We want a small four-axis SCARA arm for the bench. The buyers are labs, watch workshops and electronics firms that place and test light parts. They buy from automation dealers, who also do the repairs, with hand tools and without cutting any cable. Count on 300 a year. It's a premium product: accuracy and tidiness sell it, and cost comes after those.

It needs 225 mm reach, 102 mm stroke and 0.5 kg payload, with 1 kg now and then at gentler acceleration, and it must press down with 60 N. Speeds: at least 250°/s at the shoulder, 450°/s at the elbow, 600 mm/s up and down, 4000°/s turning the tool. Swings: at least ±120°, ±130° and ±300°. It should return to a point within 0.01 mm. Tools clamp on an 8 mm shaft end, 10 mm long. Keep it under 5 kg, under 350 mm high with the tool axis raised, and within 150 × 110 mm at the base, sockets included. It bolts to breadboards with M6 threads on a 25 mm grid. Benches are full, so no separate control cabinet, and no loose cable may sweep the table. No fan either. It runs two shifts in rooms up to 35 °C, protected to IP40. Our 36 V, 200 W supply plugs in by a 7W2 D-sub that also brings two stop channels; the network comes by two M12 D-coded plugs. Either stop channel alone must cut the motors' power, and the load mustn't sink then.

We have mills, lathes, a sheet laser, saws and a powder printer. Our suppliers cast, mould, forge, grind, cut gears, bend tube, plate, anodise and assemble boards.

---

**What the loads are**

Shoulder and elbow turn about vertical axes, so gravity loads their bearings and not their motors. Those motors only accelerate. The stroke carries the weight.

The worst static case is pressing with 60 N at full reach. That tilts the elbow with 60 × 0.125 = 7.5 N m and the shoulder with 60 × 0.225 = 13.5 N m.

**Splitting 225 mm between two links**

I make the inner link 100 mm and the outer one 125 mm. Equal links of 112.5 mm look natural, but the outer link must hold three 36 mm motors and a spindle nut with a 40 mm flange in one row. That takes 18 + 36 + 36 + 20 = 110 mm from axis to axis and leaves 2.5 mm for every gap. At 125 mm there is 15 mm to share.

The elbow motor could stand in the base and drive through a belt. After the reducer, the 8.3 N m peak on a 50 mm pulley would pull 330 N, and the belt's stretch would show directly at the tool. So the elbow motor stands on its own axis.

**Getting cables past two joints**

With all the motors' electronics in the base, eight leads would cross both joints, and a motor's plug is 14.4 mm wide. I put the drive board for elbow, stroke and roll in the outer link instead. Only two cables then pass, 3 and 2.4 mm thick, with plugs up to 10.4 mm wide that fit an 11 mm bore.

At the shoulder they go up a tube through a hollow reducer. The same reducer at the elbow would weigh 0.70 kg and has a 74 mm flange, where the link is 60 mm wide. A cup-type gear set with its bearing weighs about 95 g before its housing, but has no way through. So a hollow arch carries the cables from the shoulder over to the elbow's axis, where they drop in from above. They only twist, over about 80 mm at the shoulder and 200 mm at the elbow, and nothing sweeps the table.

**Shoulder and elbow drives**

The shoulder has a size 14 strain wave unit, 50:1, and a frameless 50 × 8 mm motor. At 5 A the motor gives 5 × 0.074 × 50 × 0.7 = 13 N m, against the 12.5 N m peak that I allow. I estimate the inertia at full stretch at 0.15 kg m², rotor included. So 12.5 / 0.15 = 83 rad/s², and 300°/s is reached in about 0.06 s. I still need the unit's tilt rating from its maker, to compare with the 13.5 N m.

The elbow has a size 11 set, 50:1, with 3.5 N m rated and 8.3 N m peak. With about 0.04 kg m² it reaches 500°/s in about 0.04 s. Its crossed roller bearing has a 27.7 mm pitch circle, so the 7.5 N m tilt acts like 2 × 7.5 / 0.0277 = 540 N, against 3.1 kN.

The elbow's output flange is held by four M3 screws of class 12.9, which clamp through the bearing's inner ring. I estimate their grip at 17 N m, to be tested.

Both joints end on rubber. The shoulder's buffer gives an estimated 0.8 kN, which a 4 mm dowel takes with 800 / 12.6 = 64 MPa of shear.

**One shaft that lifts and turns**

A separate screw beside a splined shaft would need a second nut in a row that is already full. I use one 8 mm shaft with both screw and spline grooves, in two rotary nuts. Its length follows from the stroke: 11.5 mm of tool end, two 8 mm collars, 71.4 mm between the buffers' faces, 102 mm of travel and 1 mm spare at each end make 203 mm.

The two small motors drive the nuts by belts of 2 mm pitch, 24 to 36 teeth for the stroke and 18 to 54 for the roll. With a 12 mm lead, the stroke's force is 2π × 0.1 × 1.5 × 0.8 / 0.012 = 63 N. The roll gives 0.1 × 3 × 0.9 = 0.27 N m, of which pressing with 60 N takes 60 × 0.012 / (2π × 0.8) = 0.14 N m.

Lifting at 700 mm/s while rolling at 5000°/s turns the stroke motor at 6500 rpm. That takes 27 V, or 31 V with rated force, of the 36 V.

When power goes, 1 kg on the shaft asks 0.012 N m of the stroke motor's brake. It also tries to spiral down through the spline, so the roll motor needs a brake too, for 0.006 N m. Each brake holds 0.06 N m.

**Controller, stops and heat**

The base holds a power board, an upright controller board and a small lamp board. Each stop channel works one switch in the motors' rail and one in the brakes' rail, so either channel alone takes 36 V off every bridge and both brakes.

Without a fan, heat must leave through metal. Pads join the base's bridge and braking resistor to the bottom plate. In the outer link, three posts under the top panel reach down to pads on the bridges.

**Making 300 a year**

This is too few for die-casting tools, and most of a casting would still need machining for bearings, gears and seals. So the base, the inner link, both halves of the outer link and the arch are milled from 6061-T6 and anodised. Flat covers and plates are laser cut, most round parts are turned, and rubber buffers are cut from sheet.

The belt guard with its cable trough, and the two cable saddles, are printed in PA12, because the guard would need several milling set-ups and the saddles can share its print. The three motor modules use the same housing and cap, with different shafts.

I buy the reducers, bearings, frameless motors, encoders, brakes, belts, pulleys, and the shaft with its nuts.

**Assembly and repair**

The spindle, its two motors and both belts are built on one frame, tensioned on the bench and dowelled into the outer link. Once the outer link is wired and its upper half is on, the two links are joined. The arm cables then go down the shoulder's tube, and the arch is threaded onto them while its side is still open.

Every cable ends in a plug at its board, so repair runs backward: panel, saddle, plugs, arch, upper collar, shell. In the base, spare cable lets the bottom plate come down 60 mm with its plugs still in. The roll motor's tension screws are reached through plugged holes in the link's underside.

**Check against the brief**

- Reach 225 mm, stroke 102 mm: met, but at its lowest the bare shaft end is 5 mm above the table. With a longer tool, the robot needs a riser to use the whole stroke.
- Payload 0.5 kg, at times 1 kg: met by the drives and brakes on paper. How far the lowered shaft bends sideways in fast moves is to be tested.
- Pressing with 60 N: met by the drive for short presses, with a 150 N peak. For lasting ones it isn't shown: the rated 63 N is a thin margin on an assumed efficiency of 0.8, and must be measured hot. The tilt of the whole arm under it is to be tested.
- Speeds: met on paper, with 300°/s, 500°/s, 700 mm/s and 5000°/s.
- Swings: met, with ±140°, ±145° and ±360°. With the elbow folded behind the base, though, a lowered shaft would strike the base or its plugs, so the controller bars that region.
- Return within 0.01 mm: to be tested.
- Tool end: met, 8 mm and 11.5 mm long.
- Mass: met, 4.3 kg.
- Height: met, 310 mm with the shaft raised.
- Base: met, 127 × 92 mm over the sockets.
- Breadboard: met, four M6 holes on 100 × 75 mm.
- Supply, network and no cabinet: met, except for peak power. At the end of full acceleration, shoulder and elbow alone ask (12.5 × 5.2 + 8.3 × 8.7) / 0.7 = 196 W, before the windings' losses. The controller must share out the 200 W, or the buyer must tell us what peak the supply allows.
- Two-channel stop, and a load that doesn't sink: met on paper by the circuit and the brakes. The brakes act through the belts, so a broken belt would let the load sink. The manual has dealers change both belts every two years, which at two shifts is about 2 × 250 × 16 = 8000 hours; an endurance test must show that they last so long. Shoulder and elbow have no brakes. Their shorted windings slow them, but if the supply fails too they may coast into their buffers: braking them then is missed. Each of these two motors needs a relay that, when it loses power, shorts the windings through resistors, which keep the braking within the reducer's peak torque. The relays' contacts, the resistors' values and room for them on the boards have still to be worked out.
- No fan, no loose cable: met.
- Two shifts at 35 °C: to be tested. I expect the air in the base to rise about 35 K and the stroke encoder's magnet to reach 110 °C of its 125 °C. The stroke belt's pulley sits on the same shaft, and rubber belts commonly bear only 85 to 100 °C, so the duty must be set by the belt's temperature, still to be worked out. Temperature sensors in the windings limit the duty, and so does the 200 W supply. The life of reducers, ball screw and arm cables at 4000 hours a year has yet to be calculated.
- IP40: to be tested. It must keep out a 1 mm wire, and where the shaft's grooves pass its exits, bores of 9 mm would leave 0.5 + 0.5 = 1 mm even with the shaft in the middle. The exits' bores are 8.4 mm, which leaves at most 0.4 + 0.5 = 0.9 mm over a groove, even with the shaft to one side. Whether the shaft runs clear, and the rest of the housing, are to be tested.
- Repair with hand tools, no cable cut: met, but a new roll belt means taking the spindle frame out, and the three small motors are changed as whole modules, because their bearings are bonded in.
- Cost: not costed.

Two more margins are thin. At peak torque the roll belt's slack run keeps only 3 N. A full-speed run into the stroke's end puts an estimated 0.7 kN on a ball screw rated at 0.8 kN. I'll measure both before release; if either falls short, the belt needs more tension or the stroke a softer buffer.

I haven't yet put the two relays and their resistors into the model that follows. I won't release it until all of them are in.

design.py (build123d, millimetres) builds the pieces and their assembly, and ends with product, the parts list, where each made piece names the folder of its shop programs. Its other words: bodies: what moves as one, the first standing still; joins: how the copies of a body hold; joints: a tree, each at 0 in the pose drawn; couples: gears, screws, belts and cables; cables: drawn only; order: each copy with the way it comes from, and how far; show: about six seconds of the product at work; stands: false if it is held, hung or bolted down; mounted: what a wall, door or bench holds; yearly: how many are made in a year; spec: the ratings, loads, sizes and flows of such a product; drives: what moves each axis; tools: tool points with their payload; unit: two parts of one bought reducer or screw. Part 1 of 4:

FILE: design.py
"""Four-axis desktop SCARA robot with its controller in the base: 225 mm reach, 102 mm stroke, 0.5 kg payload.

The housings stand about their joint's axis with the floor at z = 0, so that heights read alike in all of them.
"""
import functools
import math

from build123d import *


LINK_1, LINK_2 = 100, 125
SHOULDER, ELBOW, ROLL, LIFT = -12, -62, -85, -58.5
SHOULDER_RANGE, ELBOW_RANGE, ROLL_RANGE, STROKE = 140, 145, 360, 102

# Metric screws: ISO 261 pitch, ISO 273 clearance hole, ISO 4762 head and hexagon key
PITCH = {2: 0.4, 2.5: 0.45, 3: 0.5, 4: 0.7, 5: 0.8, 12: 1}
CLEAR = {2: 2.4, 2.5: 2.9, 3: 3.4, 4: 4.5, 6: 6.6}
HEAD = {2: 3.8, 2.5: 4.5, 3: 5.5, 4: 7}
KEY = {2: 1.5, 2.5: 2, 3: 2.5, 4: 3}
FLAT_HEAD = 2.24  # ISO 10642 head, in diameters
BREAK, PLAY, BOND = 0.3, 0.04, 0.04  # lead-in chamfer; clearance of a pilot, and of a bonded seat
SNUG, SLIP, REAM_STOCK = 0.02, 0.02, 0.2  # interference of a dowel; clearance at a ball bearing's rings; what a reamer takes
SLOT_PLAY = 0.6  # a dowel that only clocks a piece stands in a slot so much longer than wide
NIP = 0.1  # a bearing ring that a flange clamps stands so far proud of its seat
CLOSE = 0.01  # clearance of the pilots that centre the elbow's flexspline in its circular spline


def tan(angle):
    return math.tan(math.radians(angle))


def polar(r, angle, x=0):
    return (x + r * math.cos(math.radians(angle)), r * math.sin(math.radians(angle)))


def ring(d, count, start=0, x=0):
    """A bolt circle."""
    return [polar(d / 2, start + 360 * k / count, x) for k in range(count)]


def both_sides(*spots):
    return [(x, side * y) for x, y in spots for side in (1, -1)]


def belt_centres(belt, small, large):
    """Centre distance of two 2 mm pulleys, all three by their teeth."""
    run = belt - (small + large) / 2
    return (run + math.sqrt(run**2 - 2 * ((large - small) / math.pi) ** 2)) / 2


def belt_slant(belt, small, large):
    """The angle of each run to the line of centres."""
    return math.degrees(math.asin((large - small) / math.pi / belt_centres(belt, small, large)))


# Base
FOOT_FRONT, FOOT_REAR, FOOT_W, FOOT_T, FOOT_R = 46, -70, 92, 11, 7.5
FOOT_HOLES = both_sides((37.5, 37.5), (-62.5, 37.5))
FOOT_DOWELS, FOOT_DOWEL_DEPTH = both_sides((-52, 42.5)), 5
COLUMN_TOP, COLUMN_R, TAPER = 95.5, 43, 2.5
HOUSING_TOP, HOUSING_REAR, HOUSING_R, PORT_W = 56, -60.5, 30, 53
EARTH_SPOT, EARTH_DEPTH, EARTH_MOUTH = (-55.5, 0), 5, 0.6
ROOM_R, ROOM_REAR, ROOM_W, ROOM_CORNER, ROOM_TOP = 40, -54, 76, 24, 47
PORT_WALL, PORT_ROOM_W, WELL_D, DECK_LOW, DECK_TOP = -63, 44, 77, 68, 79
PLATE_FRONT, PLATE_REAR, PLATE_W, PLATE_R, PLATE_T, PLATE_TOP = 43, -66, 86, 30, 2.5, 3
PLATE_SCREWS = both_sides((31.2, 31.2), (-51, 33.5))

# Rear panel; spots are (y, z)
PANEL_W, PANEL_LOW, PANEL_TOP, PANEL_T, PANEL_SUNK = 44, 20, 54, 1, 2.5
NETWORK_SPOTS, NETWORK_SEAT_D, NETWORK_OUT = [(14, 18), (-14, 18)], 20, 11  # M12 x 1, D-coded, IEC 61076-2-101
DSUB_Z, DSUB_POSTS, DSUB_FLANGE, DSUB_WINDOW = 42, 33.3, (39.1, 12.5, 0.8), (28.4, 11.4)  # shell size A, IEC 60807-3; its rear shell, 27.5 x 10.7, passes the window
DSUB_SHELL_L, DSUB_WALL, DSUB_DIMPLES, DSUB_DIMPLE_PITCH = 6.7, 0.4, 5, 3.5
DSUB_REAR_L, DSUB_REAR_WALL = 3.5, 1.15
POST_SPOTS = [(DSUB_POSTS / 2, DSUB_Z), (-DSUB_POSTS / 2, DSUB_Z)]
LED_SPOTS, LED_HOLE = [(18, 51.5), (8.5, 51.5), (-8.5, 51.5), (14, 31.5), (-14, 31.5), (0, 26), (0, 22.5)], 2
LED_WINDOW, LED_WINDOW_Z = (22, 8), 31

# Shoulder drive: strain wave unit 14 with a hollow shaft, frameless motor 50 x 8, ring encoder
GEAR_FLANGE_D, GEAR_FLANGE_T, GEAR_BODY_D, GEAR_DEPTH, GEAR_OUT_D, GEAR_IN_D, GEAR_BORE = 74, 7, 54, 26, 45, 27, 14
GEAR_OUT, GEAR_IN, RATIO = DECK_TOP + 19, DECK_TOP - 32.5, 50
GEAR_SCREWS, GEAR_OUT_SCREWS, GEAR_IN_SCREWS = ring(64, 8, 22.5), ring(34, 8, 22.5), ring(20.5, 3)
BIG_MOTOR = dict(outer=50, gap=35, bore=26, stack=8, overhang=4, slots=18)
BIG_STACK_LOW, CAN_LOW, CAN_FLOOR, CAN_D, CAN_FLANGE_D, CAN_FLANGE_T, CAN_HOLE = 33.5, 24.5, 28.5, 58, 72, 4, 33
CAN_SCREWS, CAN_LEAD, LEAD_WAY = ring(65, 4), polar(21, 240), 3.2
READER_SCREWS, READER_D, READER_T, SCALE_D, SCALE_T = [polar(19, 30), polar(19, 150)], 44, 2.5, 32, 3
HUB_LOW, HUB_D, READER_LEAD = 25, 30, polar(18, 120)
TUBE_D, TUBE_BORE, TUBE_PLAY, TUBE_LOW, TUBE_TOP = 13, 11, 0.1, 18.4, 103.2  # the arm's plugs pass the bore
COVER_D, COVER_LOW, COVER_FLOOR, COVER_ROOM_D, COVER_SKIRT, COVER_SCREWS = 61, 19.6, 21.2, 46, 1.5, ring(53, 3, 60)
STEADY_D, STEADY_LOW, STEADY_LEDGE, STEADY_PLAY = 32, 16.4, 18, 0.15  # the cover's hub, in which the tube's foot turns
STEADY_MOUTH = (17, 17.6)  # a cone, round which the arm's cables leave the tube
STOP_R, STOP_RADII, STOP_SPAN, STOP_T, STOP_LUG, STOP_LUG_H = 33, (27.5, 37), 33, 3, (5, 8, 1.5), 5.5
STOP_DOWEL_ANGLE, STOP_DOWEL_D, STOP_DOWEL_DEPTH = 168.5, 4, 6
STOP_DOWEL = polar(32, STOP_DOWEL_ANGLE)  # pressed into the reducer's flange, which it clocks in a radial slot of the deck
BUFFER_RADII, BUFFER_T, BUFFER_GRIP = (28.5, 37.5), 6, 0.1
STOP_PIN_D, STOP_PIN_L, STOP_PIN_LOW = 6, 16, 90

# Inner link
LINK_LOW, LINK_TOP, BOSS_LOW, SHOULDER_R, ELBOW_R, NECK_R = 96, 112, 90, 43.5, 30, 15
DISC_R, DISC_T, DISC_TAIL, DISC_TAIL_W = 28.5, 3, -33, 20
DISC_SCREWS = [polar(24.5, angle) for angle in (0, 45, -45, 125, -125)]
POST_X, POST_D, POST_TOP = 41.5, 10, 123
POST_PIN_D, POST_PIN_L, POST_PIN_LOW = 6, 20, 101  # under the post's buffer
WEB_TOP, WEB_D, LIGHTENING, LIGHTENING_TOP = 104, 42, both_sides((58, 13)), 107
UNDERSIDE_R = STOP_R + STOP_PIN_D  # beyond it, a hand meets the edges of the link's underside
LIGHTENING_SIZE, INPUT_RELIEF, MOUTH_BREAK = (16, 22, 5.5), (20, 1.5), 0.6
CAP_D, CAP_T, CAP_SCREWS, CAP_ROOM_D, CAP_ROOM_TOP = 42, 2, ring(33, 3, x=LINK_1), 22, 95.5

# Cable arch
ARCH_W, ARCH_BACK, ARCH_FRONT, ARCH_TOP, ARCH_LOW, ARCH_TIP, ARCH_KNEE = 19, -30.5, -4.5, 240, 221, 113.5, 124
ARCH_OUTER, ARCH_INNER, ARCH_NOSE_X, ARCH_NOSE_R, ARCH_EDGE = (170, 45), (185, 30), 78, 54, 2.5
LID_INSET, LID_T, LID_END, DUCT_INSETS, DUCT_FLOOR, DUCT_END, ROOT_T = 3, 2, 104, (8.5, 4.5), -7, 100.5, 3
GROMMET_T, CLAMP_D, CLAMP_L, TUBE_CLAMP_TOP = 0.5, 12, 10, 97
DUCT_CLAMP, DUCT_CLAMP_LEAN = (-7.1, 177.1), 18  # where the duct is as wide as the tube's bore
ROOT_SCREWS, ROOT_DOWEL, ROOT_SLOT, ROOT_SLOT_X = both_sides((-26, 4)), (-19.8, -5), (10, 13), -11
BUSH_D, BUSH_SPIGOT, BUSH_SPIGOT_L, BUSH_JOURNAL, BUSH_BORE, BUSH_LOW = 18, 13, 3.5, 13.6, TUBE_BORE, 209

# Outer link
SEAM, ARM_TOP, ARM_LOW, ARM_STEP, STEP_X, ARM_R, TAIL_R, TAIL_CORNER, DRAFT = 164.5, 215, 114, 132, 30, 30, 40, 12, 2
CROWN_X, BROW_X, BROW, CHIN_X, CHIN = 13, 99, 29, 100, 22.5
SCOOP_X, SCOOP_W, SCOOP_R, SCOOP_FLOOR = 101.5, 48, 13, 194.5
POST_R, NOTCH_ANGLE = LINK_1 - POST_X, 33.5
NOTCHES, NOTCH_D, NOTCH_TOP = both_sides(polar(POST_R, NOTCH_ANGLE)), POST_D + 0.4, POST_TOP + 0.5  # the stop post ends the elbow's swing in them
CHANNEL_END, ELBOW_BUFFER_W, ELBOW_BUFFER_T, ELBOW_BUFFER_NOSE = 18, 8, 8, 26.5  # behind each notch a buffer lies along the post's path; angles about the elbow
TOP_X, TOP_SIZE, TOP_T, TOP_SCREWS = 56, (70, 48), 2, both_sides((25.5, 19.5), (86.5, 19.5))
TOP_KEY, TOP_KEY_D, TOP_KEY_L = (29, 22), 2, 1.5  # a peg that lets the panel in one way only
TIP_RING_D, TIP_RING_T, TIP_RING_SCREWS = 27, 2, ring(21.5, 2, 45)
LINER_BORE, LINER_D, LINER_L, LINER_LIP = 14, 16, 3, 14.5
EXIT_BORE, EXIT_SEAT, EXIT_RECESS = 8.4, 132, 22  # over the shaft's grooves, the bore leaves less than the 1 mm wire of IP40
STROKE_BUFFER_BORE, STROKE_BUFFER_D, STROKE_BUFFER_T = 10, 17, 4  # the collars meet these rings 1 mm past each end of the stroke
EXIT_WASHER, EXIT_SPOTFACE_D, EXIT_SPOTFACE = (10, 18, 1), 21, 0.6  # the bright washer under the upper ring, and its seat
STRIKER = (10, 16, 0.5)  # the bright washer that faces the lower ring
NOSE_SCREW_ANGLE, SHELL_SCREW_SEAT = 22, 140
SHELL_SCREWS = both_sides(polar(26, NOSE_SCREW_ANGLE, LINK_2), (-31, 13))
ARM_WALL, ARM_ROOM, LIP, LIP_INSET, SEAM_BREAK = 3.5, (-27.5, 146.3, 10, 24), 1.5, 2, 0.4
ROOFS = (183, 191.5, 200, 204, 209)  # steps of the shell's ceiling
ROOF_STEPS = [(-27, 138, 20, 20), (-25, 98.5, 25, 5.2), (-23, 98.5, 25, 5.2), (-17, 98.5, 25, 5.2)]  # rear, front and their corners
FLOORS = (116.5, 127, 133.5, 141)  # steps of the body's floor
FLOOR_STEPS = [(FLOORS[0], 64, 75.5, 52), (FLOORS[0], 64, 100, 35), (FLOORS[1], 32.5, 104, 52), (FLOORS[1], 80, 111.5, 38)]  # rear, front and width
PULLEY_ROOM_W = 36.6  # of the body, round the spline pulley and its belt
O_RING_CORD, O_RING_GROOVE = 1, (1.3, 0.8)

# Elbow drive: strain wave set 11 on a crossed roller bearing 20 x 36 x 8
BLOCK_W, BLOCK_CORNER, BLOCK_LOW, BLOCK_NECK_D, BLOCK_SCREWS = 48, 5, 122, 47, both_sides((17.5, 21), (-17.5, 21))
ELBOW_HUB_D, ELBOW_HUB_TOP = 49, 116.5
ROLLER_BORE, ROLLER_D, ROLLER_W, ROLLER_LOW, ELBOW_HUB_LOW, OUTPUT_D, OUTPUT_LOW = 20, 36, 8, 103, 100, 24.5, 101
SPLINE_D, SPLINE_T, SPLINE_SEAT, CUP_D, CUP_L, CUP_BOSS_D, CUP_BOSS_T, CUP_BORE = 40, 5, 130.5, 28, 17.2, 17.8, 2.35, 6
WAVE_L, SPACER_L, CLAMP_T, BLOCK_BORE = 10.6, 6, 1.5, 30.5
HUB_SCREWS, SPLINE_SCREWS, CUP_SCREWS = ring(41.5, 8, 22.5), ring(35, 6, 30), ring(12, 6)
CUP_DOWELS, CUP_DOWEL_DEPTH = ring(14.4, 2, 90), 3.8
OUTPUT_DOWEL_ANGLE, OUTPUT_DOWEL_D, OUTPUT_SCREWS = 90, 3, ring(14, 2, 30) + ring(14, 2, 150)
OUTPUT_DOWEL = polar(7, OUTPUT_DOWEL_ANGLE)  # pressed into the output flange, which it clocks in a radial slot of the inner link
CUP_LOW = SPLINE_SEAT - CUP_L
ELBOW_PAD = SPLINE_SEAT + WAVE_L + SPACER_L + 1

# Servo module of elbow, stroke and roll: mounting face at z = 0, shaft along +z
SMALL_MOTOR = dict(outer=32, gap=21, bore=12, stack=12, overhang=3, slots=12)
MOTOR_W, MOTOR_L, MOTOR_CORNER, PILOT_D, PILOT_L, MOTOR_WALL, STACK_TOP = 36, 24.5, 14.5, 30, 2, -3, -7
MOTOR_CAP_IN, MOTOR_CAP_OUT, LEAD_SLOT_R, LEAD_SLOT_W = -23, -28, 12.5, 3.4
MOTOR_SCREWS = [(MOTOR_CORNER, MOTOR_CORNER), (-MOTOR_CORNER, -MOTOR_CORNER)]
MOTOR_CAP_SCREWS = [(x, -y) for x, y in MOTOR_SCREWS]
BEARING_BORE, BEARING_D, BEARING_W, BEARING_LIP = 5, 13, 4, 10.5
WASHER_BORE, WASHER_D, WASHER_T, WASHER_H = 10, 12.6, 0.2, 0.8  # 1.18 high when free; presses the rear bearing with 15 N
JOURNAL, REAR_SHOULDER = BEARING_BORE - SLIP, MOTOR_CAP_IN + WASHER_H
AXLE_L, AXLE_FLAT, AXLE_FLAT_FROM, AXLE_THREAD, ENCODER_TAIL = 16.6, 2, 7, 6, 4.5
ENCODER_D, ENCODER_L, ENCODER_SCREWS = 26, 6, ring(21.5, 3, 30)
BRAKE_L, BRAKE_SEAT, BRAKE_HUB_L, BRAKE_THREADS = 14, 11.5, 6.5, [(-x, -y) for x, y in ENCODER_SCREWS]

# Stroke and roll: screw-spline shaft 8 x 12, two rotary nuts, two 2 mm belts
SHAFT_D, SHAFT_BORE, SHAFT_LOW, SHAFT_L, LEAD, GROOVE_R, GROOVE_FROM = 8, 3, 48.5, 203, 12, 0.8, 26
COLLAR_D, COLLAR_T, COLLAR_SCREW_X, COLLAR_SEAT, COLLAR_SLIT, TOOL_END = 17.5, 8, 6.2, 3, 0.8, 11.5
COLLAR_HOLE, COLLAR_HEAD_D = 2.7, 4.8
NUT_D, NUT_OUT, NUT_RING_D, NUT_RING_L, NUT_FLANGE_D, NUT_FLANGE_T = 19, 4.5, 28, 16, 40, 3
NUT_SCREWS, PULLEY_SCREWS = ring(33.5, 4, 45), ring(14.5, 4)
BELT_W, BELT_PLANE, BELT_RELIEF, PULLEY_FOOT, PULLEY_L, PULLEY_T, PULLEY_BORE, PULLEY_SUNK = 6, 7.5, 0.8, 3, 9, 7.5, 8.6, 2.2
TOOTH_R, TOOTH_H, TOOTH_TIP_R = 0.555, 0.75, 0.15  # the 2GT form of belts and pulleys
STROKE_TEETH, ROLL_TEETH = (108, 24, 36), (77, 18, 54)  # belt, motor pulley, nut pulley
STROKE_X, ROLL_X = LINK_2 - belt_centres(*STROKE_TEETH), LINK_2 - belt_centres(*ROLL_TEETH)
FRAME_LOW, FRAME_TOP, FRAME_REAR, FRAME_FRONT, FRAME_W, FRAME_GAP, FRAME_WEB = 145, 179, 19, 145.5, 51, 37, 106
CHEEK_Y, CHASE_X = 22, 69
FRAME_SCREWS, FRAME_DOWELS = both_sides((29.5, CHEEK_Y), (108, CHEEK_Y)), [(23, CHEEK_Y), (115, -CHEEK_Y)]
FRAME_SLOT, FRAME_HOLE = FRAME_DOWELS  # the frame is located beside the spindle, and its rear slot points there
FRAME_SLOT_ANGLE = math.degrees(math.atan2(FRAME_HOLE[1] - FRAME_SLOT[1], FRAME_HOLE[0] - FRAME_SLOT[0]))
SLIDE_T, SLIDE_EAR, SLIDE_PLAY, SLIDE_SCREWS = 4, 22, 1.6, both_sides((5.5, CHEEK_Y), (-5.5, CHEEK_Y))
RELIEF_W = 25  # of the motor plate, under the belt's two runs
# The cones of two countersunk screws bear on each plate's ears and push it back 0.5 mm a turn, to 24 N in each run of the belt
# At the motors' 6 A the stroke belt pulls with 31 N and the roll belt with 42 N, so that their slack runs keep 8 and 3 N
WEDGE_R = 2.45
WEDGE_SCREWS, WEDGE_TOP = both_sides((SLIDE_EAR / 2 + WEDGE_R, CHEEK_Y)), SLIDE_T + FLAT_HEAD * 3 / 2 - WEDGE_R
ACCESS_SPOTS, ACCESS_SUNK, ACCESS_THREAD = [(ROLL_X + x, y) for x, y in SLIDE_SCREWS + WEDGE_SCREWS], 0.8, 6.2  # a driver reaches the roll drive's screws from outside
# Guard over the stroke belt; from the stroke motor's axis and face
GUARD_WALL, GUARD_ROOF, GUARD_R, GUARD_FLARE, GUARD_END = 1.2, 13, 10, 18, (50, 11.7)
GUARD_EAR, GUARD_EAR_T, GUARD_NECK = 7, 2.5, (21, 20)
# The guard's trough leads the arm cables from the elbow's axis up a ramp to the landing of their saddle; from that axis and the floor
TROUGH_REAR, TROUGH_FRONT, TROUGH_W, TROUGH_WALL, TROUGH_FLOOR = -6, 32, 22, 1.5, 186
RAMP, RAMP_RADII, LANDING, SADDLE_X = (17, 21), (10, 8), 200.6, 28.5
INSERT_D, INSERT_L = 3.2, 4  # the saddle's insert is melted in; its knurls, 3.6 across, are left off
LEAD_R = 14.3  # where a motor's lead leaves it
# The roll brake stands over its motor's pulley; heights from the motor's face
BRACKET_D, BRACKET_BORE, BRACKET_HOLE, BRACKET_MOUTH, BRACKET_EAR = 34, 26, 15, 14.4, 7.5  # the mouth flares with the belt from this width at the axis
BRACKET_LOW, BRACKET_ROOF, BRACKET_SEAT, BRACKET_TOP, BRACKET_THREADS = 2.5, 11, 12.5, 13.5, [(x, -y) for x, y in ENCODER_SCREWS]
BRACKET_CHANNEL, BRACKET_CHANNEL_X = 7, 3.4  # in the roof, over each run of the belt
# End of the nose, start of its flat, and length of the tail
SHAFTS = {"Elbow": (AXLE_L, AXLE_FLAT_FROM, ENCODER_TAIL), "Stroke": (PULLEY_FOOT + PULLEY_L, PULLEY_FOOT, BRAKE_L + ENCODER_TAIL),
          "Roll": (BRACKET_TOP + BRAKE_HUB_L, PULLEY_FOOT, ENCODER_TAIL)}

# Circuit boards
BOARD_T, LED_BOARD_T = 1.6, 1
POWER_SIZE, POWER_R, POWER_SCREWS, POWER_Z = (62, 66), 18, both_sides((19, 27.5), (-19, 27.5)), PLATE_TOP + 5
CONTROL_SIZE, CONTROL_SCREWS, CONTROL_Z = (60, 32), both_sides((26, 12), (-26, 12)), 29.5
BOARD_POSTS, BOARD_POST_W, BOARD_POST_H, BOARD_POST_THREAD = both_sides((-36, 26)), 6, 42, 6.5
DRIVE_SIZE, DRIVE_MIDDLE, DRIVE_X, DRIVE_SCREWS, DRIVE_Z = (80, 52), -3.5, 60.5, both_sides((-38, CHEEK_Y), (31.5, CHEEK_Y)), FRAME_TOP + 20
DRIVE_NOTCH = (TROUGH_FRONT + 1 - DRIVE_X, TROUGH_W + 2)  # round the trough: its end and width
PAD_SPOT, PAD_W, PAD_T = (20.5, -13), 14, 6  # under the braking resistor; squeezed to 5
# The three-phase bridges, their heat slugs facing away from the board: board, x, y, turn, side of the board
BRIDGES = {"shoulder": ("Power board", 0, -1, 270, -1), "elbow": ("Drive board", -11.5, 8.5, 90, 1),
           "stroke": ("Drive board", 5.5, 8.5, 90, 1), "roll": ("Drive board", 22.5, 8.5, 90, 1)}
BRIDGE_SIZE, BRIDGE_H, BRIDGE_LEGS = (11, 15.9), 3.5, (14.2, 11.4, 0.3)
HEAT_POSTS, HEAT_POST_D, BRIDGE_PAD_T = [(DRIVE_X - TOP_X + x, y) for board, x, y, *_ in BRIDGES.values() if board == "Drive board"], 10, 2  # under the top panel
HEAT_POST_L = ARM_TOP - TOP_T - (DRIVE_Z + BOARD_T + BRIDGE_H + 0.75 * BRIDGE_PAD_T)  # squeezes its pad by a quarter
# The arm's two cables: size and side of each; how far they lie beside the arm's axes, and beside its middle line on the landing
ARM_CABLES, PAIR, SPREAD = {"arm power": (3, -1), "arm bus": (2.4, 1)}, 1.8, 6.7
BEND, CABLE_Z = 3.05, 1.6  # a cable's tightest bend, in diameters, and its height over a board
SADDLE_W, SADDLE_L, SADDLE_T, SADDLE_NIP = 6, 18.6, 4, 0.3  # a saddle squeezes each cable by its nip
FOOT_SADDLE_R, FOOT_SADDLE_SCREWS, CABLE_EXIT = 12, both_sides((0, 5.8)), 45  # under the rotor cover's hub, and the way that the cables leave it
LOOP_R, LOOP_TOP = 35, 45  # their service loops stand between the shoulder's motor and the base's wall
# Keyed sockets with their plugs: width, depth, height
SOCKET_SIZES = {"Power socket 4": (12.4, 9, 2.4), "Power socket 6": (16.4, 9, 2.4), "Power socket 8": (20.4, 9, 2.4),
                "Signal socket 2": (5.8, 6, 4.3), "Signal socket 4": (8.3, 6, 4.3), "Signal socket 5": (9.5, 6, 4.3),
                "Signal socket 6": (10.8, 6, 4.3), "Signal socket 7": (12, 6, 4.3), "Signal socket 8": (13.3, 6, 4.3), "Lamp socket 8": (10, 3, 6)}
PLUG_OUT, PLUG_WAY = 1.5, 7  # a plug stands so far out of its socket, and has so much more free to be pulled out
# On each board: kind, x, y, the way that the mouth looks, side of the board. In the base, only the two network leads have like plugs
SOCKETS = {
    "Power board": {"inlet": ("Power socket 8", -25.5, -2.4, 180, 1), "link": ("Signal socket 8", -24, 16.5, 180, 1),
                    "arm power": ("Power socket 4", 19.5, 0.5, 0, 1), "arm bus": ("Signal socket 5", 0, 22.5, 90, 1),
                    "shoulder motor": ("Power socket 6", 3.5, CAN_LEAD[1], 180, 1), "shoulder encoder": ("Signal socket 6", READER_LEAD[0], 4.5, 90, 1)},
    "Controller board": {"network in": ("Signal socket 4", -14, 0, 270, 1), "network out": ("Signal socket 4", 14, 0, 270, 1),
                         "safety": ("Signal socket 7", 0, 1.5, 90, 1), "lamps": ("Lamp socket 8", 0, -12, 90, 1),
                         "link": ("Signal socket 8", -15, -6.5, 270, -1)},
    "Drive board": {"arm power": ("Power socket 4", -22, -SPREAD, 180, 1), "arm bus": ("Signal socket 5", -23.5, SPREAD, 180, 1),
                    "elbow motor": ("Power socket 6", -16.9, 11.5, 90, -1), "elbow encoder": ("Signal socket 6", -16, -13, 270, -1),
                    "stroke motor": ("Power socket 6", 1.5, 11.5, 90, -1), "stroke encoder": ("Signal socket 6", -3.6, -13, 270, -1),
                    "stroke brake": ("Signal socket 2", 6.1, -13, 270, -1), "roll brake": ("Signal socket 2", 13.3, -13, 270, -1),
                    "roll motor": ("Power socket 6", 19.9, 11.5, 90, -1), "roll encoder": ("Signal socket 6", 23, -13, 270, -1)},
    "LED board": {"lamps": ("Lamp socket 8", 0, LED_WINDOW_Z + 1, 90, -1)},
}

UP, DOWN = (Align.CENTER, Align.CENTER, Align.MIN), (Align.CENTER, Align.CENTER, Align.MAX)
CENTRE, SPINDLE_AXIS, ELBOW_AXIS = [(0, 0)], [(LINK_2, 0)], [(LINK_1, 0)]
PANEL_SEAT = Plane((FOOT_REAR + PANEL_SUNK, 0, 0), x_dir=(0, -1, 0), z_dir=(-1, 0, 0))  # seen from outside


# Features

def level(z):
    return Plane.XY.offset(z)


def on(z, spots):
    """Places on a face that looks up."""
    return [Pos(x, y, z) for x, y in spots]


def under(z, spots):
    """Places on a face that looks down."""
    return [Pos(x, y, z) * Rot(180, 0, 0) for x, y in spots]


def on_rear(spots):
    """Places on the base's rear face."""
    return on_panel(spots, PANEL_SUNK)


def on_panel(spots, out=0):
    return [Location(PANEL_SEAT) * Pos(-y, z, out) for y, z in spots]


def at_z(edges, z):
    return ShapeList(e for e in edges if all(abs((e @ t).Z - z) < 0.01 for t in (0, 0.3, 0.6, 1)))


def creases(part):
    """The edges at which two faces meet at an angle."""
    faces = {}
    for face in part.faces():
        for edge in face.edges():
            faces.setdefault(edge, []).append(face)
    return ShapeList(e for e, pair in faces.items() if len(pair) == 2 and pair[0].normal_at(e @ 0.5).get_angle(pair[1].normal_at(e @ 0.5)) > 8)


def bored(places, d, depth, lead_in=0):
    with Locations(*places):
        Cylinder(d / 2, depth, align=DOWN, mode=Mode.SUBTRACT)
        if lead_in:
            Cone(d / 2, d / 2 + lead_in, lead_in, align=DOWN, mode=Mode.SUBTRACT)


def tapped(places, m, depth, through=False):
    """A thread at its major diameter; a blind one is drilled three pitches further."""
    bored(places, m, depth)
    if not through:
        bored(places, m - PITCH[m], depth + 3 * PITCH[m])


def reamed(places, d, depth):
    """A blind hole for a dowel; its drill goes a little further."""
    bored(places, d, depth)
    bored(places, round(d - REAM_STOCK, 1), depth + 0.6)


def slot_outline(plane, width):
    with BuildSketch(plane) as outline:
        SlotCenterToCenter(SLOT_PLAY, width)
    return outline.sketch


def slotted(place, angle, d, depth):
    """A slot that holds a dowel only across it, milled from a drilled hole. The angle is counted about the piece's z."""
    mouth = Plane(place.position, x_dir=(*polar(1, angle), 0), z_dir=Plane(place).z_dir)
    for more, down, taper in ((SLIP, depth, 0), (SLIP + 2 * BREAK, BREAK, 45)):
        extrude(slot_outline(mouth, d + more), amount=down, dir=-mouth.z_dir, taper=taper, mode=Mode.SUBTRACT)
    bored([place], d - REAM_STOCK, depth + 0.6)


def countersunk(places, m, depth):
    bored(places, CLEAR[m], depth, lead_in=(FLAT_HEAD * m - CLEAR[m]) / 2)


def counterbored(places, m, depth, sunk):
    bored(places, CLEAR[m], depth)
    bored(places, HEAD[m] + 0.5, sunk)


def half_section(*corners, broken=BREAK):
    """The half section of a turned piece from (diameter, z) corners, its outside corners chamfered."""
    points = [Vector(d / 2, z) for d, z in corners]
    triples = list(zip(points[-1:] + points, points, points[1:] + points[:1]))
    sense = sum(a.cross(b).Z for a, b, _ in triples)
    outside = [b for a, b, c in triples if b.X > 0 and (b - a).cross(c - b).Z * sense > 0 and min((b - a).length, (c - b).length) > 2 * broken]
    with BuildSketch(Plane.XZ) as section:
        Polygon(*(points if sense > 0 else points[::-1]), align=None)
        if broken:
            chamfer([v for v in section.vertices() if any((Vector(v) - b).length < 0.001 for b in outside)], broken)
    return section.sketch


def sleeve(bore, d, low, top, broken=0):
    return half_section((bore, low), (d, low), (d, top), (bore, top), broken=broken)


def span(x0, x1, width, r, mode=Mode.ADD):
    """A rounded rectangle from x0 to x1 on the middle line."""
    with Locations(((x0 + x1) / 2, 0)):
        RectangleRounded(x1 - x0, width, r, mode=mode)


# Base

def column_r(z):
    return COLUMN_R + (COLUMN_TOP - z) * tan(TAPER)


def rear_housing(top, inset=0.05):
    with BuildPart() as block:
        with BuildSketch(level(FOOT_T)) as plan:
            with Locations((HOUSING_REAR, 0)):
                Rectangle(-HOUSING_REAR, 2 * (column_r(FOOT_T) - inset), align=(Align.MIN, Align.CENTER))
            fillet(plan.vertices().group_by(Axis.X)[0], HOUSING_R)
            with Locations((FOOT_REAR - 5, 0)):
                Rectangle(HOUSING_R, PORT_W, align=(Align.MIN, Align.CENTER))
            fillet(plan.vertices().filter_by(lambda v: FOOT_REAR < v.X < ROOM_REAR), 5.5)
        extrude(amount=top - FOOT_T, taper=TAPER)
        split(bisect_by=Plane.YZ.offset(FOOT_REAR))
        fillet(block.faces().sort_by(Axis.X)[0].edges().filter_by(lambda e: abs(e.center().Y) > 10), 2)
    return block.part


def base_skin():
    with BuildPart() as housing:
        add(rear_housing(HOUSING_TOP))
        fillet(at_z(housing.edges(), HOUSING_TOP).filter_by(lambda e: e.center().X < -1), 1.5)
    with BuildPart() as blend:  # the housing's roof sweeps up into the column
        r = column_r(HOUSING_TOP) - 0.02
        with BuildSketch(Plane.XZ) as section:
            Polygon((0, HOUSING_TOP - 3), (r + 12, HOUSING_TOP - 3), (r + 12, HOUSING_TOP - 1.8), (r, HOUSING_TOP + 0.5),
                    (r - 6 * tan(TAPER), HOUSING_TOP + 6), (0, HOUSING_TOP + 6), align=None)
            fillet(section.vertices().sort_by_distance((r, HOUSING_TOP))[0], 3.2)
        revolve(axis=Axis.Z)
        add(rear_housing(HOUSING_TOP + 6, 0.15), mode=Mode.INTERSECT)
    with BuildPart() as skin:
        with Locations((0, 0, FOOT_T)):
            Cone(column_r(FOOT_T), COLUMN_R, COLUMN_TOP - FOOT_T, align=UP, rotation=(0, 0, 180))
        add(housing.part)
        Cylinder(2 * FOOT_W, FOOT_T, align=UP)
        fillet(at_z(skin.edges(), FOOT_T).filter_by(lambda e: (e @ 0).length < FOOT_W), 1.6)
        add(blend.part)
        with BuildSketch():
            span(FOOT_REAR, FOOT_FRONT, FOOT_W, FOOT_R)
        extrude(amount=COLUMN_TOP, mode=Mode.INTERSECT)
    return skin.part


@functools.cache
def make_base():
    panel_seat, seat_mouth = PANEL_SEAT * panel_rim(0.2), PANEL_SEAT.offset(PANEL_SUNK) * panel_rim(0.2 + BREAK)
    with BuildPart() as base:
        add(base_skin())
        chamfer(at_z(base.edges(), 0) + at_z(base.edges(), COLUMN_TOP), BREAK)  # the foot's upper edge is broken as much, undrawn
        bored(under(0, FOOT_HOLES) + on(FOOT_T, FOOT_HOLES), CLEAR[6], FOOT_T, BREAK)
        reamed(under(0, FOOT_DOWELS), 3, FOOT_DOWEL_DEPTH)
        tapped(on(HOUSING_TOP, [EARTH_SPOT]), 4, EARTH_DEPTH)
        bored(on(HOUSING_TOP, [EARTH_SPOT]), 4, EARTH_DEPTH, EARTH_MOUTH)
        # room for the controller, closed by the bottom plate
        with BuildSketch():
            span(PLATE_REAR - 0.2, PLATE_FRONT + 0.2, PLATE_W + 0.4, PLATE_R + 0.2)
        extrude(amount=PLATE_TOP, mode=Mode.SUBTRACT)
        with BuildSketch():
            Circle(ROOM_R)
            span(ROOM_REAR, 0, ROOM_W, ROOM_CORNER)
            span(PORT_WALL, 0, PORT_ROOM_W, 5.5)
        extrude(amount=ROOM_TOP, mode=Mode.SUBTRACT)
        bored(under(0, CENTRE), WELL_D, DECK_LOW)
        tapped(under(PLATE_TOP, PLATE_SCREWS), 2.5, 6.5)
        # deck for the shoulder reducer and its motor
        bored(on(COLUMN_TOP, CENTRE), WELL_D + 1, COLUMN_TOP - DECK_TOP)
        bored(on(DECK_TOP, CENTRE), GEAR_BODY_D, DECK_TOP - DECK_LOW, BREAK)
        tapped(on(DECK_TOP, GEAR_SCREWS), 3, 7)
        slotted(*on(DECK_TOP, [STOP_DOWEL]), STOP_DOWEL_ANGLE, STOP_DOWEL_D, STOP_DOWEL_DEPTH)
        tapped(on(DECK_TOP, CAN_SCREWS), 3, DECK_TOP - DECK_LOW, through=True)
        # seat of the panel and the connectors
        wall = PORT_WALL - FOOT_REAR - PANEL_SUNK
        extrude(panel_seat, amount=PANEL_SUNK, dir=PANEL_SEAT.z_dir, mode=Mode.SUBTRACT)
        extrude(seat_mouth, amount=BREAK, dir=-PANEL_SEAT.z_dir, taper=45, mode=Mode.SUBTRACT)
        with BuildSketch(PANEL_SEAT):
            for z, size in ((DSUB_Z, DSUB_WINDOW), (LED_WINDOW_Z, LED_WINDOW)):
                with Locations((0, z)):
                    RectangleRounded(*size, 2)
        extrude(amount=-wall, mode=Mode.SUBTRACT)
        tapped(on_rear(NETWORK_SPOTS), 12, PANEL_SUNK + wall + 6, through=True)
        tapped(on_panel(POST_SPOTS), 3, wall, through=True)
    return base.part


@functools.cache
def make_bottom_plate():
    with BuildPart() as plate:
        with BuildSketch():
            span(PLATE_REAR, PLATE_FRONT, PLATE_W, PLATE_R)
        extrude(amount=PLATE_T)
        countersunk(under(0, PLATE_SCREWS + BOARD_POSTS + POWER_SCREWS), 2.5, PLATE_T)
    return plate.part


def panel_rim(more=0):
    """It passes round the faces on which the network sockets seat."""
    with BuildSketch() as rim:
        with Locations((0, (PANEL_LOW + PANEL_TOP) / 2)):
            RectangleRounded(PANEL_W + 2 * more, PANEL_TOP - PANEL_LOW + 2 * more, 2 + more)
        with Locations(*NETWORK_SPOTS):
            Circle(NETWORK_SEAT_D / 2 + 0.2 - more, mode=Mode.SUBTRACT)
        fillet(rim.vertices().filter_by(lambda v: v.Y < LED_WINDOW_Z), 1.5 + more)
    return rim.sketch


def panel_outline():
    """Shared by the panel and the LED board behind it."""
    with BuildSketch() as outline:
        add(panel_rim())
        with Locations((0, DSUB_Z)):
            RectangleRounded(*DSUB_WINDOW, 2, mode=Mode.SUBTRACT)
        with Locations(*POST_SPOTS):
            Circle(1.6, mode=Mode.SUBTRACT)
    return outline.sketch


@functools.cache
def make_connector_panel():
    with BuildPart() as panel:
        extrude(panel_outline(), amount=PANEL_T)
        bored(on(PANEL_T, [(-y, z) for y, z in LED_SPOTS]), LED_HOLE, PANEL_T)
    return panel.part


@functools.cache
def make_led_board():
    with BuildPart() as board:
        extrude(panel_outline(), amount=LED_BOARD_T)
    return board.part


def bare_board(size, corner, holes, d, middle=0, notch=None):
    with BuildPart() as board:
        with BuildSketch():
            with Locations((middle, 0)):
                RectangleRounded(*size, corner)
            if notch:
                span(-size[0], *notch, 1, mode=Mode.SUBTRACT)
        extrude(amount=BOARD_T)
        bored(on(BOARD_T, holes), d, BOARD_T)
    return board.part


@functools.cache
def make_power_board():
    return bare_board(POWER_SIZE, POWER_R, POWER_SCREWS, 2.7)


@functools.cache
def make_controller_board():
    return bare_board(CONTROL_SIZE, 2, CONTROL_SCREWS, 2.7)


@functools.cache
def make_drive_board():
    return bare_board(DRIVE_SIZE, 3, DRIVE_SCREWS, 3.2, DRIVE_MIDDLE, DRIVE_NOTCH)


BOARD_POST_HOLES = sorted({CONTROL_Z - PLATE_TOP + y for _, y in CONTROL_SCREWS})


@functools.cache
def make_board_post():
    with BuildPart() as post:
        Box(BOARD_POST_W, BOARD_POST_W, BOARD_POST_H, align=UP)
        tapped(under(0, CENTRE), 2.5, BOARD_POST_THREAD)
        tapped([Pos(BOARD_POST_W / 2, 0, z) * Rot(0, 90, 0) for z in BOARD_POST_HOLES], 2.5, BOARD_POST_W, through=True)
    return post.part


@functools.cache
def make_shoulder_motor_housing():
    flange, seat, mouth = DECK_LOW - CAN_FLANGE_T, BIG_MOTOR["outer"] + BOND, DECK_TOP - GEAR_DEPTH - 1
    with BuildPart() as can:
        revolve(half_section((CAN_HOLE, CAN_LOW), (CAN_D, CAN_LOW), (CAN_D, flange), (CAN_FLANGE_D, flange), (CAN_FLANGE_D, DECK_LOW),
                             (GEAR_BODY_D, DECK_LOW), (GEAR_BODY_D, mouth), (seat, mouth), (seat, BIG_STACK_LOW),
                             (seat - 2.4, BIG_STACK_LOW), (seat - 2.4, CAN_FLOOR), (CAN_HOLE, CAN_FLOOR)), Axis.Z)
        bored(under(flange, CAN_SCREWS), CLEAR[3], CAN_FLANGE_T)
        with BuildSketch(level(CAN_LOW)):  # the plug drops through the middle, and its lead slips into this slot
            SlotCenterPoint([v / 2 for v in CAN_LEAD], CAN_LEAD, LEAD_WAY)
        extrude(amount=CAN_FLOOR - CAN_LOW, mode=Mode.SUBTRACT)
        tapped(under(CAN_LOW, COVER_SCREWS), 2.5, 5.8)
        tapped(under(CAN_LOW, READER_SCREWS), 2, CAN_FLOOR - CAN_LOW, through=True)
    return can.part


@functools.cache
def make_shoulder_rotor_hub():
    seat, shoulder = BIG_MOTOR["bore"] - BOND, BIG_STACK_LOW + BIG_MOTOR["stack"]
    with BuildPart() as hub:
        revolve(half_section((GEAR_BORE, HUB_LOW), (seat, HUB_LOW), (seat, shoulder), (HUB_D, shoulder), (HUB_D, GEAR_IN + 3),
                             (GEAR_IN_D, GEAR_IN + 3), (GEAR_IN_D, GEAR_IN), (GEAR_BORE, GEAR_IN)), Axis.Z)
        bored(on(GEAR_IN, GEAR_IN_SCREWS), CLEAR[3], GEAR_IN - HUB_LOW)
    return hub.part


FOOT_SADDLE = Rot(0, 0, CABLE_EXIT) * Pos(FOOT_SADDLE_R, 0, STEADY_LOW) * Rot(180, 0, 0)
FOOT_SADDLE_THREADS = [tuple((FOOT_SADDLE * Pos(spot)).position)[:2] for spot in FOOT_SADDLE_SCREWS]


@functools.cache
def make_rotor_cover():  # keeps the leads off the rotor, steadies the cable tube's foot, and carries the foot saddle
    seat, pilot, top = TUBE_D + STEADY_PLAY, CAN_D + PLAY, CAN_LOW + COVER_SKIRT
    with BuildPart() as cover:
        revolve(half_section((STEADY_MOUTH[0], STEADY_LOW), (STEADY_D, STEADY_LOW), (STEADY_D, COVER_LOW), (COVER_D, COVER_LOW), (COVER_D, top), (pilot, top),
                             (pilot, CAN_LOW), (COVER_ROOM_D, CAN_LOW), (COVER_ROOM_D, COVER_FLOOR), (seat, COVER_FLOOR), (seat, STEADY_LEDGE),
                             (TUBE_BORE, STEADY_LEDGE), (TUBE_BORE, STEADY_MOUTH[1]), broken=0.4), Axis.Z)
        tapped(under(STEADY_LOW, FOOT_SADDLE_THREADS), 2, COVER_FLOOR - STEADY_LOW, through=True)
        countersunk(under(COVER_LOW, COVER_SCREWS), 2.5, CAN_LOW - COVER_LOW)
        bored(under(COVER_LOW, READER_SCREWS), HEAD[2] + 0.7, COVER_FLOOR - COVER_LOW)
        with BuildSketch(level(COVER_LOW)):  # open to the rim, so that the leads go in with their plugs on
            for lead in (CAN_LEAD, READER_LEAD):
                SlotCenterPoint([1.5 * v for v in lead], lead, LEAD_WAY)
        extrude(amount=top - COVER_LOW, mode=Mode.SUBTRACT)
    return cover.part


def saddle(apart, screws):
    """Seats on z = 0, with a groove for each arm cable."""
    with BuildPart() as bar:
        with BuildSketch():
            RectangleRounded(SADDLE_W, SADDLE_L, 1)
        extrude(amount=SADDLE_T)
        with BuildSketch(Plane.YZ):
            for d, side in ARM_CABLES.values():
                with Locations((side * apart, 0)):
                    SlotOverall(2 * (d - SADDLE_NIP), d, rotation=90)
        extrude(amount=SADDLE_W, both=True, mode=Mode.SUBTRACT)
        countersunk(on(SADDLE_T, screws), 2, SADDLE_T)
    return bar.part


@functools.cache
def make_foot_saddle():  # hangs upside down; the shoulder's twist ends here
    return saddle(-PAIR, FOOT_SADDLE_SCREWS)


STOP_SCREWS = GEAR_SCREWS[3:5]


def stop_sector(inner, outer):
    with BuildSketch() as sector:
        Circle(outer)
        Circle(inner, mode=Mode.SUBTRACT)
        Polygon((0, 0), polar(2 * outer, 180 - STOP_SPAN), polar(2 * outer, 180 + STOP_SPAN), align=None, mode=Mode.INTERSECT)
        fillet(sector.vertices(), 1)
    return sector.sketch


@functools.cache
def make_shoulder_stop():  # its lug backs the buffer, whose 0.8 kN shear the reducer's dowel with 64 MPa
    with BuildPart() as stop:
        extrude(stop_sector(*STOP_RADII), amount=STOP_T)
        with BuildSketch(level(STOP_T)):
            with Locations((-STOP_R, 0)):
                RectangleRounded(*STOP_LUG)
        extrude(amount=STOP_LUG_H)
        countersunk(on(STOP_T, STOP_SCREWS), 3, STOP_T)
        bored(on(STOP_T, [STOP_DOWEL]), STOP_DOWEL_D, STOP_T)
    return stop.part


@functools.cache
def make_shoulder_buffer():  # 90 Shore A; each end, 15 long, takes the arm's 1.7 J at full speed in 6 mm, with about 0.8 kN
    with BuildPart() as buffer:
        with BuildSketch():
            add(stop_sector(*BUFFER_RADII))
            with Locations((-STOP_R, 0)):
                RectangleRounded(STOP_LUG[0] - BUFFER_GRIP, STOP_LUG[1] - BUFFER_GRIP, STOP_LUG[2], mode=Mode.SUBTRACT)
        extrude(amount=BUFFER_T)
    return buffer.part


@functools.cache
def make_cable_tube():  # bonded in the inner link, and caught between the ledges of link and rotor cover
    with BuildPart() as tube:
        revolve(sleeve(TUBE_BORE, TUBE_D, 0, TUBE_TOP - TUBE_LOW, BREAK), Axis.Z)
    return tube.part


# Inner link and arch

def disc_outline(more=0):
    with BuildSketch() as outline:
        Circle(DISC_R + more)
        corner = Vector(DISC_TAIL - more, DISC_TAIL_W / 2 + more / 2)
        touch = polar(DISC_R + more, math.degrees(math.atan2(corner.Y, corner.X) - math.acos((DISC_R + more) / corner.length)))
        Polygon(touch, corner, (corner.X, -corner.Y), (touch[0], -touch[1]), align=None)
        fillet(outline.vertices().group_by(Axis.X)[0], 4 + more)
    return outline.sketch

@functools.cache
def make_inner_link():
    disc_seat = level(LINK_TOP) * disc_outline(0.15)
    with BuildPart() as link:
        with BuildSketch(level(BOSS_LOW)) as plan:
            with Locations((LINK_1 / 2, 0)):
                SlotCenterToCenter(LINK_1, 2 * ELBOW_R)
            Circle(SHOULDER_R)
            fillet(plan.vertices().filter_by(lambda v: 0 < v.X < SHOULDER_R and abs(v.Y) > 1), NECK_R)
        extrude(amount=LINK_TOP - BOSS_LOW)
        fillet(at_z(link.edges(), LINK_TOP), 1.5)
        with BuildSketch(Plane.XZ.shift_origin((LINK_1, 0, 0))) as relief:  # leaves the boss under the elbow
            Polygon((ELBOW_R - 0.2, 0), (2 * LINK_1, 0), (2 * LINK_1, LINK_LOW), (ELBOW_R - 0.2, LINK_LOW), align=None)
            fillet(relief.vertices().sort_by_distance((0, LINK_LOW))[0], 3.2)
        revolve(axis=Axis((LINK_1, 0, 0), (0, 0, 1)), mode=Mode.SUBTRACT)
        fillet(at_z(link.edges(), BOSS_LOW), 1.5)
        # shoulder
        extrude(disc_seat, amount=-DISC_T, mode=Mode.SUBTRACT)
        bored(on(LINK_TOP, CENTRE), WEB_D, LINK_TOP - WEB_TOP)
        tapped(on(LINK_TOP - DISC_T, DISC_SCREWS), 2, 5.8)
        bored(on(WEB_TOP, GEAR_OUT_SCREWS), CLEAR[3], WEB_TOP - LINK_LOW)
        bored(under(LINK_LOW, CENTRE), GEAR_OUT_D, GEAR_OUT - LINK_LOW, BREAK)
        bored(under(GEAR_OUT, CENTRE), *INPUT_RELIEF)
        bored(under(GEAR_OUT, CENTRE), TUBE_D + TUBE_PLAY, TUBE_TOP - GEAR_OUT)
        bored(on(WEB_TOP, CENTRE), TUBE_BORE, WEB_TOP - TUBE_TOP, MOUTH_BREAK)
        reamed(under(LINK_LOW, [(STOP_R, 0)]), STOP_PIN_D - SNUG, STOP_PIN_LOW + STOP_PIN_L - LINK_LOW)
        # neck
        reamed(on(LINK_TOP, [(POST_X, 0)]), POST_PIN_D - SNUG, LINK_TOP - POST_PIN_LOW)
        with BuildSketch(level(LINK_LOW)):
            with Locations(*LIGHTENING):
                RectangleRounded(*LIGHTENING_SIZE)
        extrude(amount=LIGHTENING_TOP - LINK_LOW, mode=Mode.SUBTRACT)
        chamfer(at_z(creases(link.part), LINK_LOW).filter_by(lambda e: (e @ 0.5 - Vector(0, 0, LINK_LOW)).length > UNDERSIDE_R), BREAK)
        # elbow
        with BuildSketch(level(ELBOW_HUB_LOW - 1)):
            with Locations(*ELBOW_AXIS):
                Circle(ELBOW_HUB_D / 2 + 0.5)
        extrude(amount=LINK_TOP, mode=Mode.SUBTRACT)
        with Locations((LINK_1, 0, ELBOW_HUB_LOW - 1)):
            Cylinder(OUTPUT_D / 2, ROLLER_LOW - ELBOW_HUB_LOW + 1, align=UP)
        bored(on(ROLLER_LOW, ELBOW_AXIS), ROLLER_BORE, ROLLER_LOW - OUTPUT_LOW + NIP, BREAK)
        bored(on(OUTPUT_LOW, [(LINK_1 + x, y) for x, y in OUTPUT_SCREWS]), CLEAR[3], OUTPUT_LOW - BOSS_LOW)
        slotted(Pos(LINK_1, 0, OUTPUT_LOW - NIP) * Pos(OUTPUT_DOWEL), OUTPUT_DOWEL_ANGLE, OUTPUT_DOWEL_D, OUTPUT_LOW - CAP_ROOM_TOP)
        bored(under(BOSS_LOW, ELBOW_AXIS), CAP_D + 0.3, CAP_T)
        bored(under(BOSS_LOW, ELBOW_AXIS), CAP_ROOM_D, CAP_ROOM_TOP - BOSS_LOW)
        tapped(under(BOSS_LOW + CAP_T, CAP_SCREWS), 2, 4.8)
    return link.part


@functools.cache
def make_shoulder_disc():
    with BuildPart() as disc:
        extrude(disc_outline(), amount=DISC_T)
        countersunk(on(DISC_T, DISC_SCREWS), 2, DISC_T)
        countersunk(under(0, ROOT_SCREWS), 3, DISC_T)
        bored(on(DISC_T, [ROOT_DOWEL]), 2.5, DISC_T)
        with BuildSketch():
            with Locations((ROOT_SLOT_X, 0)):
                RectangleRounded(*ROOT_SLOT, 2)
        extrude(amount=DISC_T, mode=Mode.SUBTRACT)
    return disc.part


@functools.cache
def make_elbow_cap():
    with BuildPart() as cap:
        Cylinder(CAP_D / 2, CAP_T, align=UP)
        countersunk(under(0, [(x - LINK_1, y) for x, y in CAP_SCREWS]), 2, CAP_T)
    return cap.part


def arch_lean(top, radii):
    """The angle at which an edge of the arch passes from its long sweep into its bend."""
    return math.degrees(math.asin((top - radii[1] - ARCH_KNEE) / (radii[0] - radii[1])))


def arch_edge(outer, inset, low=LINK_TOP):
    """The outer or the inner edge of the arch, moved by inset into the metal: a rise, a sweep and a bend."""
    back, top, radii, shift = (ARCH_BACK, ARCH_TOP, ARCH_OUTER, inset) if outer else (ARCH_FRONT, ARCH_LOW, ARCH_INNER, -inset)
    lean = arch_lean(top, radii)
    with BuildLine():
        rise = Line((back + shift, low), (back + shift, ARCH_KNEE))
        lead = JernArc(rise @ 1, rise % 1, radii[0] - shift, -lean)
        bend = JernArc(lead @ 1, lead % 1, radii[1] - shift, lean - 90)
    return [rise, lead, bend]


def arch_band(outer, inner, low, end, nose=True):
    """Side view of the arch, or of a band within it, from the height low to x = end."""
    back, front = arch_edge(True, outer, low), arch_edge(False, inner, low)
    with BuildSketch() as band:
        with BuildLine():
            add(back + front)
            last = Line(back[2] @ 1, (ARCH_NOSE_X if nose else end, ARCH_TOP - outer))
            if nose:
                last = JernArc(last @ 1, last % 1, ARCH_NOSE_R - outer, -math.degrees(math.asin((end - ARCH_NOSE_X) / (ARCH_NOSE_R - outer))))
            Polyline(last @ 1, (end, ARCH_LOW + inner), front[2] @ 1)
            Line(back[0] @ 0, front[0] @ 0)
        make_face()
    return band.sketch


def lid_outline(more=0):
    with BuildSketch() as outline:
        add(arch_band(LID_INSET - more, LID_INSET - more, LINK_TOP + 1.5 - more, LID_END + more))
        fillet(outline.vertices().group_by(Axis.Y)[0] + outline.vertices().group_by(Axis.X)[-1], 2 + more)
    return outline.sketch


LID_SCREWS = [tuple(edge @ t)[:2] for edge, t in zip(arch_edge(True, 6.2)[1:] * 2, (0.1, 0.3, 0.6, 1))] + [(ARCH_NOSE_X + 4, ARCH_TOP - 6.3)]


@functools.cache
def make_arch():
    """Lies on its side: x along the link, y up, the duct's open side toward -z."""
    side, lid = arch_band(0, 0, LINK_TOP, ARCH_TIP), level(-ARCH_W / 2) * lid_outline(0.15)
    duct = arch_band(*DUCT_INSETS, LINK_TOP + ROOT_T, DUCT_END, nose=False)
    root = lambda spots: [Pos(x, LINK_TOP, -y) * Rot(90, 0, 0) for x, y in spots]
    with BuildPart() as arch:
        extrude(side, amount=ARCH_W / 2, both=True)
        fillet(arch.edges().filter_by(Axis.Y).group_by(Axis.X)[-1], 7)
        fillet(creases(arch.part).filter_by(lambda e: e.center().Y > LINK_TOP + 1), ARCH_EDGE)
        extrude(lid, amount=LID_T, dir=(0, 0, 1), mode=Mode.SUBTRACT)
        with BuildSketch(level(-ARCH_W / 2)) as channel:
            add(duct)
            fillet(channel.vertices().group_by(Axis.Y)[0] + channel.vertices().group_by(Axis.X)[-1], 2.8)
        extrude(amount=ARCH_W / 2 - DUCT_FLOOR, dir=(0, 0, 1), mode=Mode.SUBTRACT)
        tapped(under(LID_T - ARCH_W / 2, LID_SCREWS), 2, 4.8)
        with BuildSketch(Plane.XZ.offset(-LINK_TOP)):
            with Locations((ROOT_SLOT_X, 0)):
                RectangleRounded(*ROOT_SLOT, 2)
        extrude(amount=-ROOT_T - 4, mode=Mode.SUBTRACT)
        tapped(root(ROOT_SCREWS), 3, 8)
        reamed(root([ROOT_DOWEL]), 2.5 - SNUG, 3.5)
        bored([Pos(LINK_1, ARCH_LOW, 0) * Rot(90, 0, 0)], BUSH_SPIGOT, 8.5, BREAK)
    return arch.part


@functools.cache
def make_arch_cover():
    with BuildPart() as lid:
        extrude(lid_outline(), amount=LID_T, dir=(0, 0, 1))
        countersunk(under(0, LID_SCREWS), 2, LID_T)
    return lid.part


@functools.cache
def make_arch_tip_bush():
    spigot, shoulder = BUSH_SPIGOT - BOND, ARM_TOP + 0.4
    with BuildPart() as bush:
        revolve(half_section((BUSH_BORE, BUSH_LOW), (BUSH_JOURNAL, BUSH_LOW), (BUSH_JOURNAL, shoulder), (BUSH_D, shoulder), (BUSH_D, ARCH_LOW),
                             (spigot, ARCH_LOW), (spigot, ARCH_LOW + BUSH_SPIGOT_L - 0.2), (BUSH_BORE, ARCH_LOW + BUSH_SPIGOT_L - 0.2)), Axis.Z)
    return bush.part


# Elbow

@functools.cache
def make_elbow_housing():
    pilot, bearing_top = ROLLER_D - CLOSE, ROLLER_LOW + ROLLER_W
    with BuildPart() as block:
        with BuildSketch(level(BLOCK_LOW)) as plan:
            Rectangle(BLOCK_W, BLOCK_W)
            chamfer(plan.vertices(), BLOCK_CORNER)
        extrude(amount=ARM_STEP - BLOCK_LOW)
        with Locations((0, 0, BLOCK_LOW)):
            Cylinder(BLOCK_NECK_D / 2, BLOCK_LOW - ELBOW_HUB_TOP, align=DOWN)
            Cylinder(pilot / 2, BLOCK_LOW - bearing_top, align=DOWN)
        chamfer(at_z(block.edges(), bearing_top), BREAK)
        bored(on(ARM_STEP, CENTRE), SPLINE_D, ARM_STEP - SPLINE_SEAT, BREAK)
        bored(under(bearing_top, CENTRE), BLOCK_BORE, ARM_STEP - bearing_top, BREAK)
        bored(on(ARM_STEP, BLOCK_SCREWS), CLEAR[3], ARM_STEP - BLOCK_LOW)
        tapped(on(SPLINE_SEAT, SPLINE_SCREWS), 2.5, 5.8)
        tapped(under(ELBOW_HUB_TOP, HUB_SCREWS), 2.5, 7)
    return block.part


@functools.cache
def make_elbow_hub():
    top = ELBOW_HUB_TOP - NIP
    with BuildPart() as hub:
        revolve(half_section((BLOCK_BORE, ELBOW_HUB_LOW), (ELBOW_HUB_D, ELBOW_HUB_LOW), (ELBOW_HUB_D, top),
                             (ROLLER_D, top), (ROLLER_D, ROLLER_LOW), (BLOCK_BORE, ROLLER_LOW)), Axis.Z)
        counterbored(under(ELBOW_HUB_LOW, HUB_SCREWS), 2.5, ELBOW_HUB_TOP - ELBOW_HUB_LOW, 2.7)
    return hub.part


@functools.cache
def make_elbow_output_flange():  # six M3 grip the flexspline with 14 N m when greasy, and two dowels bear 16 N m more
    shoulder, seat, pilot = ROLLER_LOW + ROLLER_W, ROLLER_BORE - CLOSE, CUP_BORE - CLOSE
    with BuildPart() as flange:
        revolve(half_section((0, OUTPUT_LOW), (seat, OUTPUT_LOW), (seat, shoulder), (OUTPUT_D, shoulder), (OUTPUT_D, CUP_LOW),
                             (pilot, CUP_LOW), (pilot, CUP_LOW + 2), (0, CUP_LOW + 2)), Axis.Z)
        tapped(on(CUP_LOW, CUP_SCREWS), 3, 4.9)
        reamed(on(CUP_LOW, CUP_DOWELS), 2, CUP_DOWEL_DEPTH)  # the clamp ring shuts the dowels in
        tapped(under(OUTPUT_LOW, OUTPUT_SCREWS), 3, 5.3)
        reamed(under(OUTPUT_LOW, [OUTPUT_DOWEL]), OUTPUT_DOWEL_D - SNUG, 4)
    return flange.part


@functools.cache
def make_flexspline_clamp_ring():
    with BuildPart() as clamp:
        revolve(sleeve(CUP_BORE - 1, CUP_BOSS_D + 1, 0, CLAMP_T), Axis.Z)
        bored(on(CLAMP_T, CUP_SCREWS), CLEAR[3], CLAMP_T)
    return clamp.part


# Outer link

def arm_plan(inset=0):
    """The outline at the seam."""
    side, tail = ARM_R - inset, TAIL_R - inset
    x = -math.sqrt(tail**2 - side**2)
    with BuildSketch(level(SEAM)) as plan:
        with BuildLine():
            ThreePointArc((x, side), (-tail, 0), (x, -side))
            Line((x, -side), (LINK_2, -side))
            ThreePointArc((LINK_2, -side), (LINK_2 + side, 0), (LINK_2, side))
            Line((LINK_2, side), (x, side))
        make_face()
        fillet(plan.vertices().group_by(Axis.X)[0], TAIL_CORNER - inset)
    return plan.sketch


def arm_half():
    """Either half of the outer link leans in from the seam, where its edge is broken."""
    plan = arm_plan()
    with BuildPart() as half:
        extrude(plan, amount=ARM_TOP - SEAM, taper=DRAFT)
        chamfer(at_z(half.edges(), SEAM), SEAM_BREAK)
    return half.part


def arm_room(z, rear, front, rear_r, front_r, side=ARM_R - ARM_WALL):
    """The room inside at one height; it leaves a pillar at each end for the screws that join the halves."""
    with BuildSketch(level(z)) as room:
        with BuildLine():
            Line((rear + rear_r, -side), (front - front_r, -side))
            RadiusArc((front - front_r, -side), (front, front_r - side), -front_r)
            Line((front, front_r - side), (front, side - front_r))
            RadiusArc((front, side - front_r), (front - front_r, side), -front_r)
            Line((front - front_r, side), (rear + rear_r, side))
            RadiusArc((rear + rear_r, side), (rear, side - rear_r), -rear_r)
            Line((rear, side - rear_r), (rear, rear_r - side))
            RadiusArc((rear, rear_r - side), (rear + rear_r, -side), -rear_r)
        make_face()
    return room.sketch


def post_path(start, end):
    """The stop post's way, as the outer link sees it."""
    return Edge.make_three_point_arc(*(polar(POST_R, angle) for angle in (start, (start + end) / 2, end)))
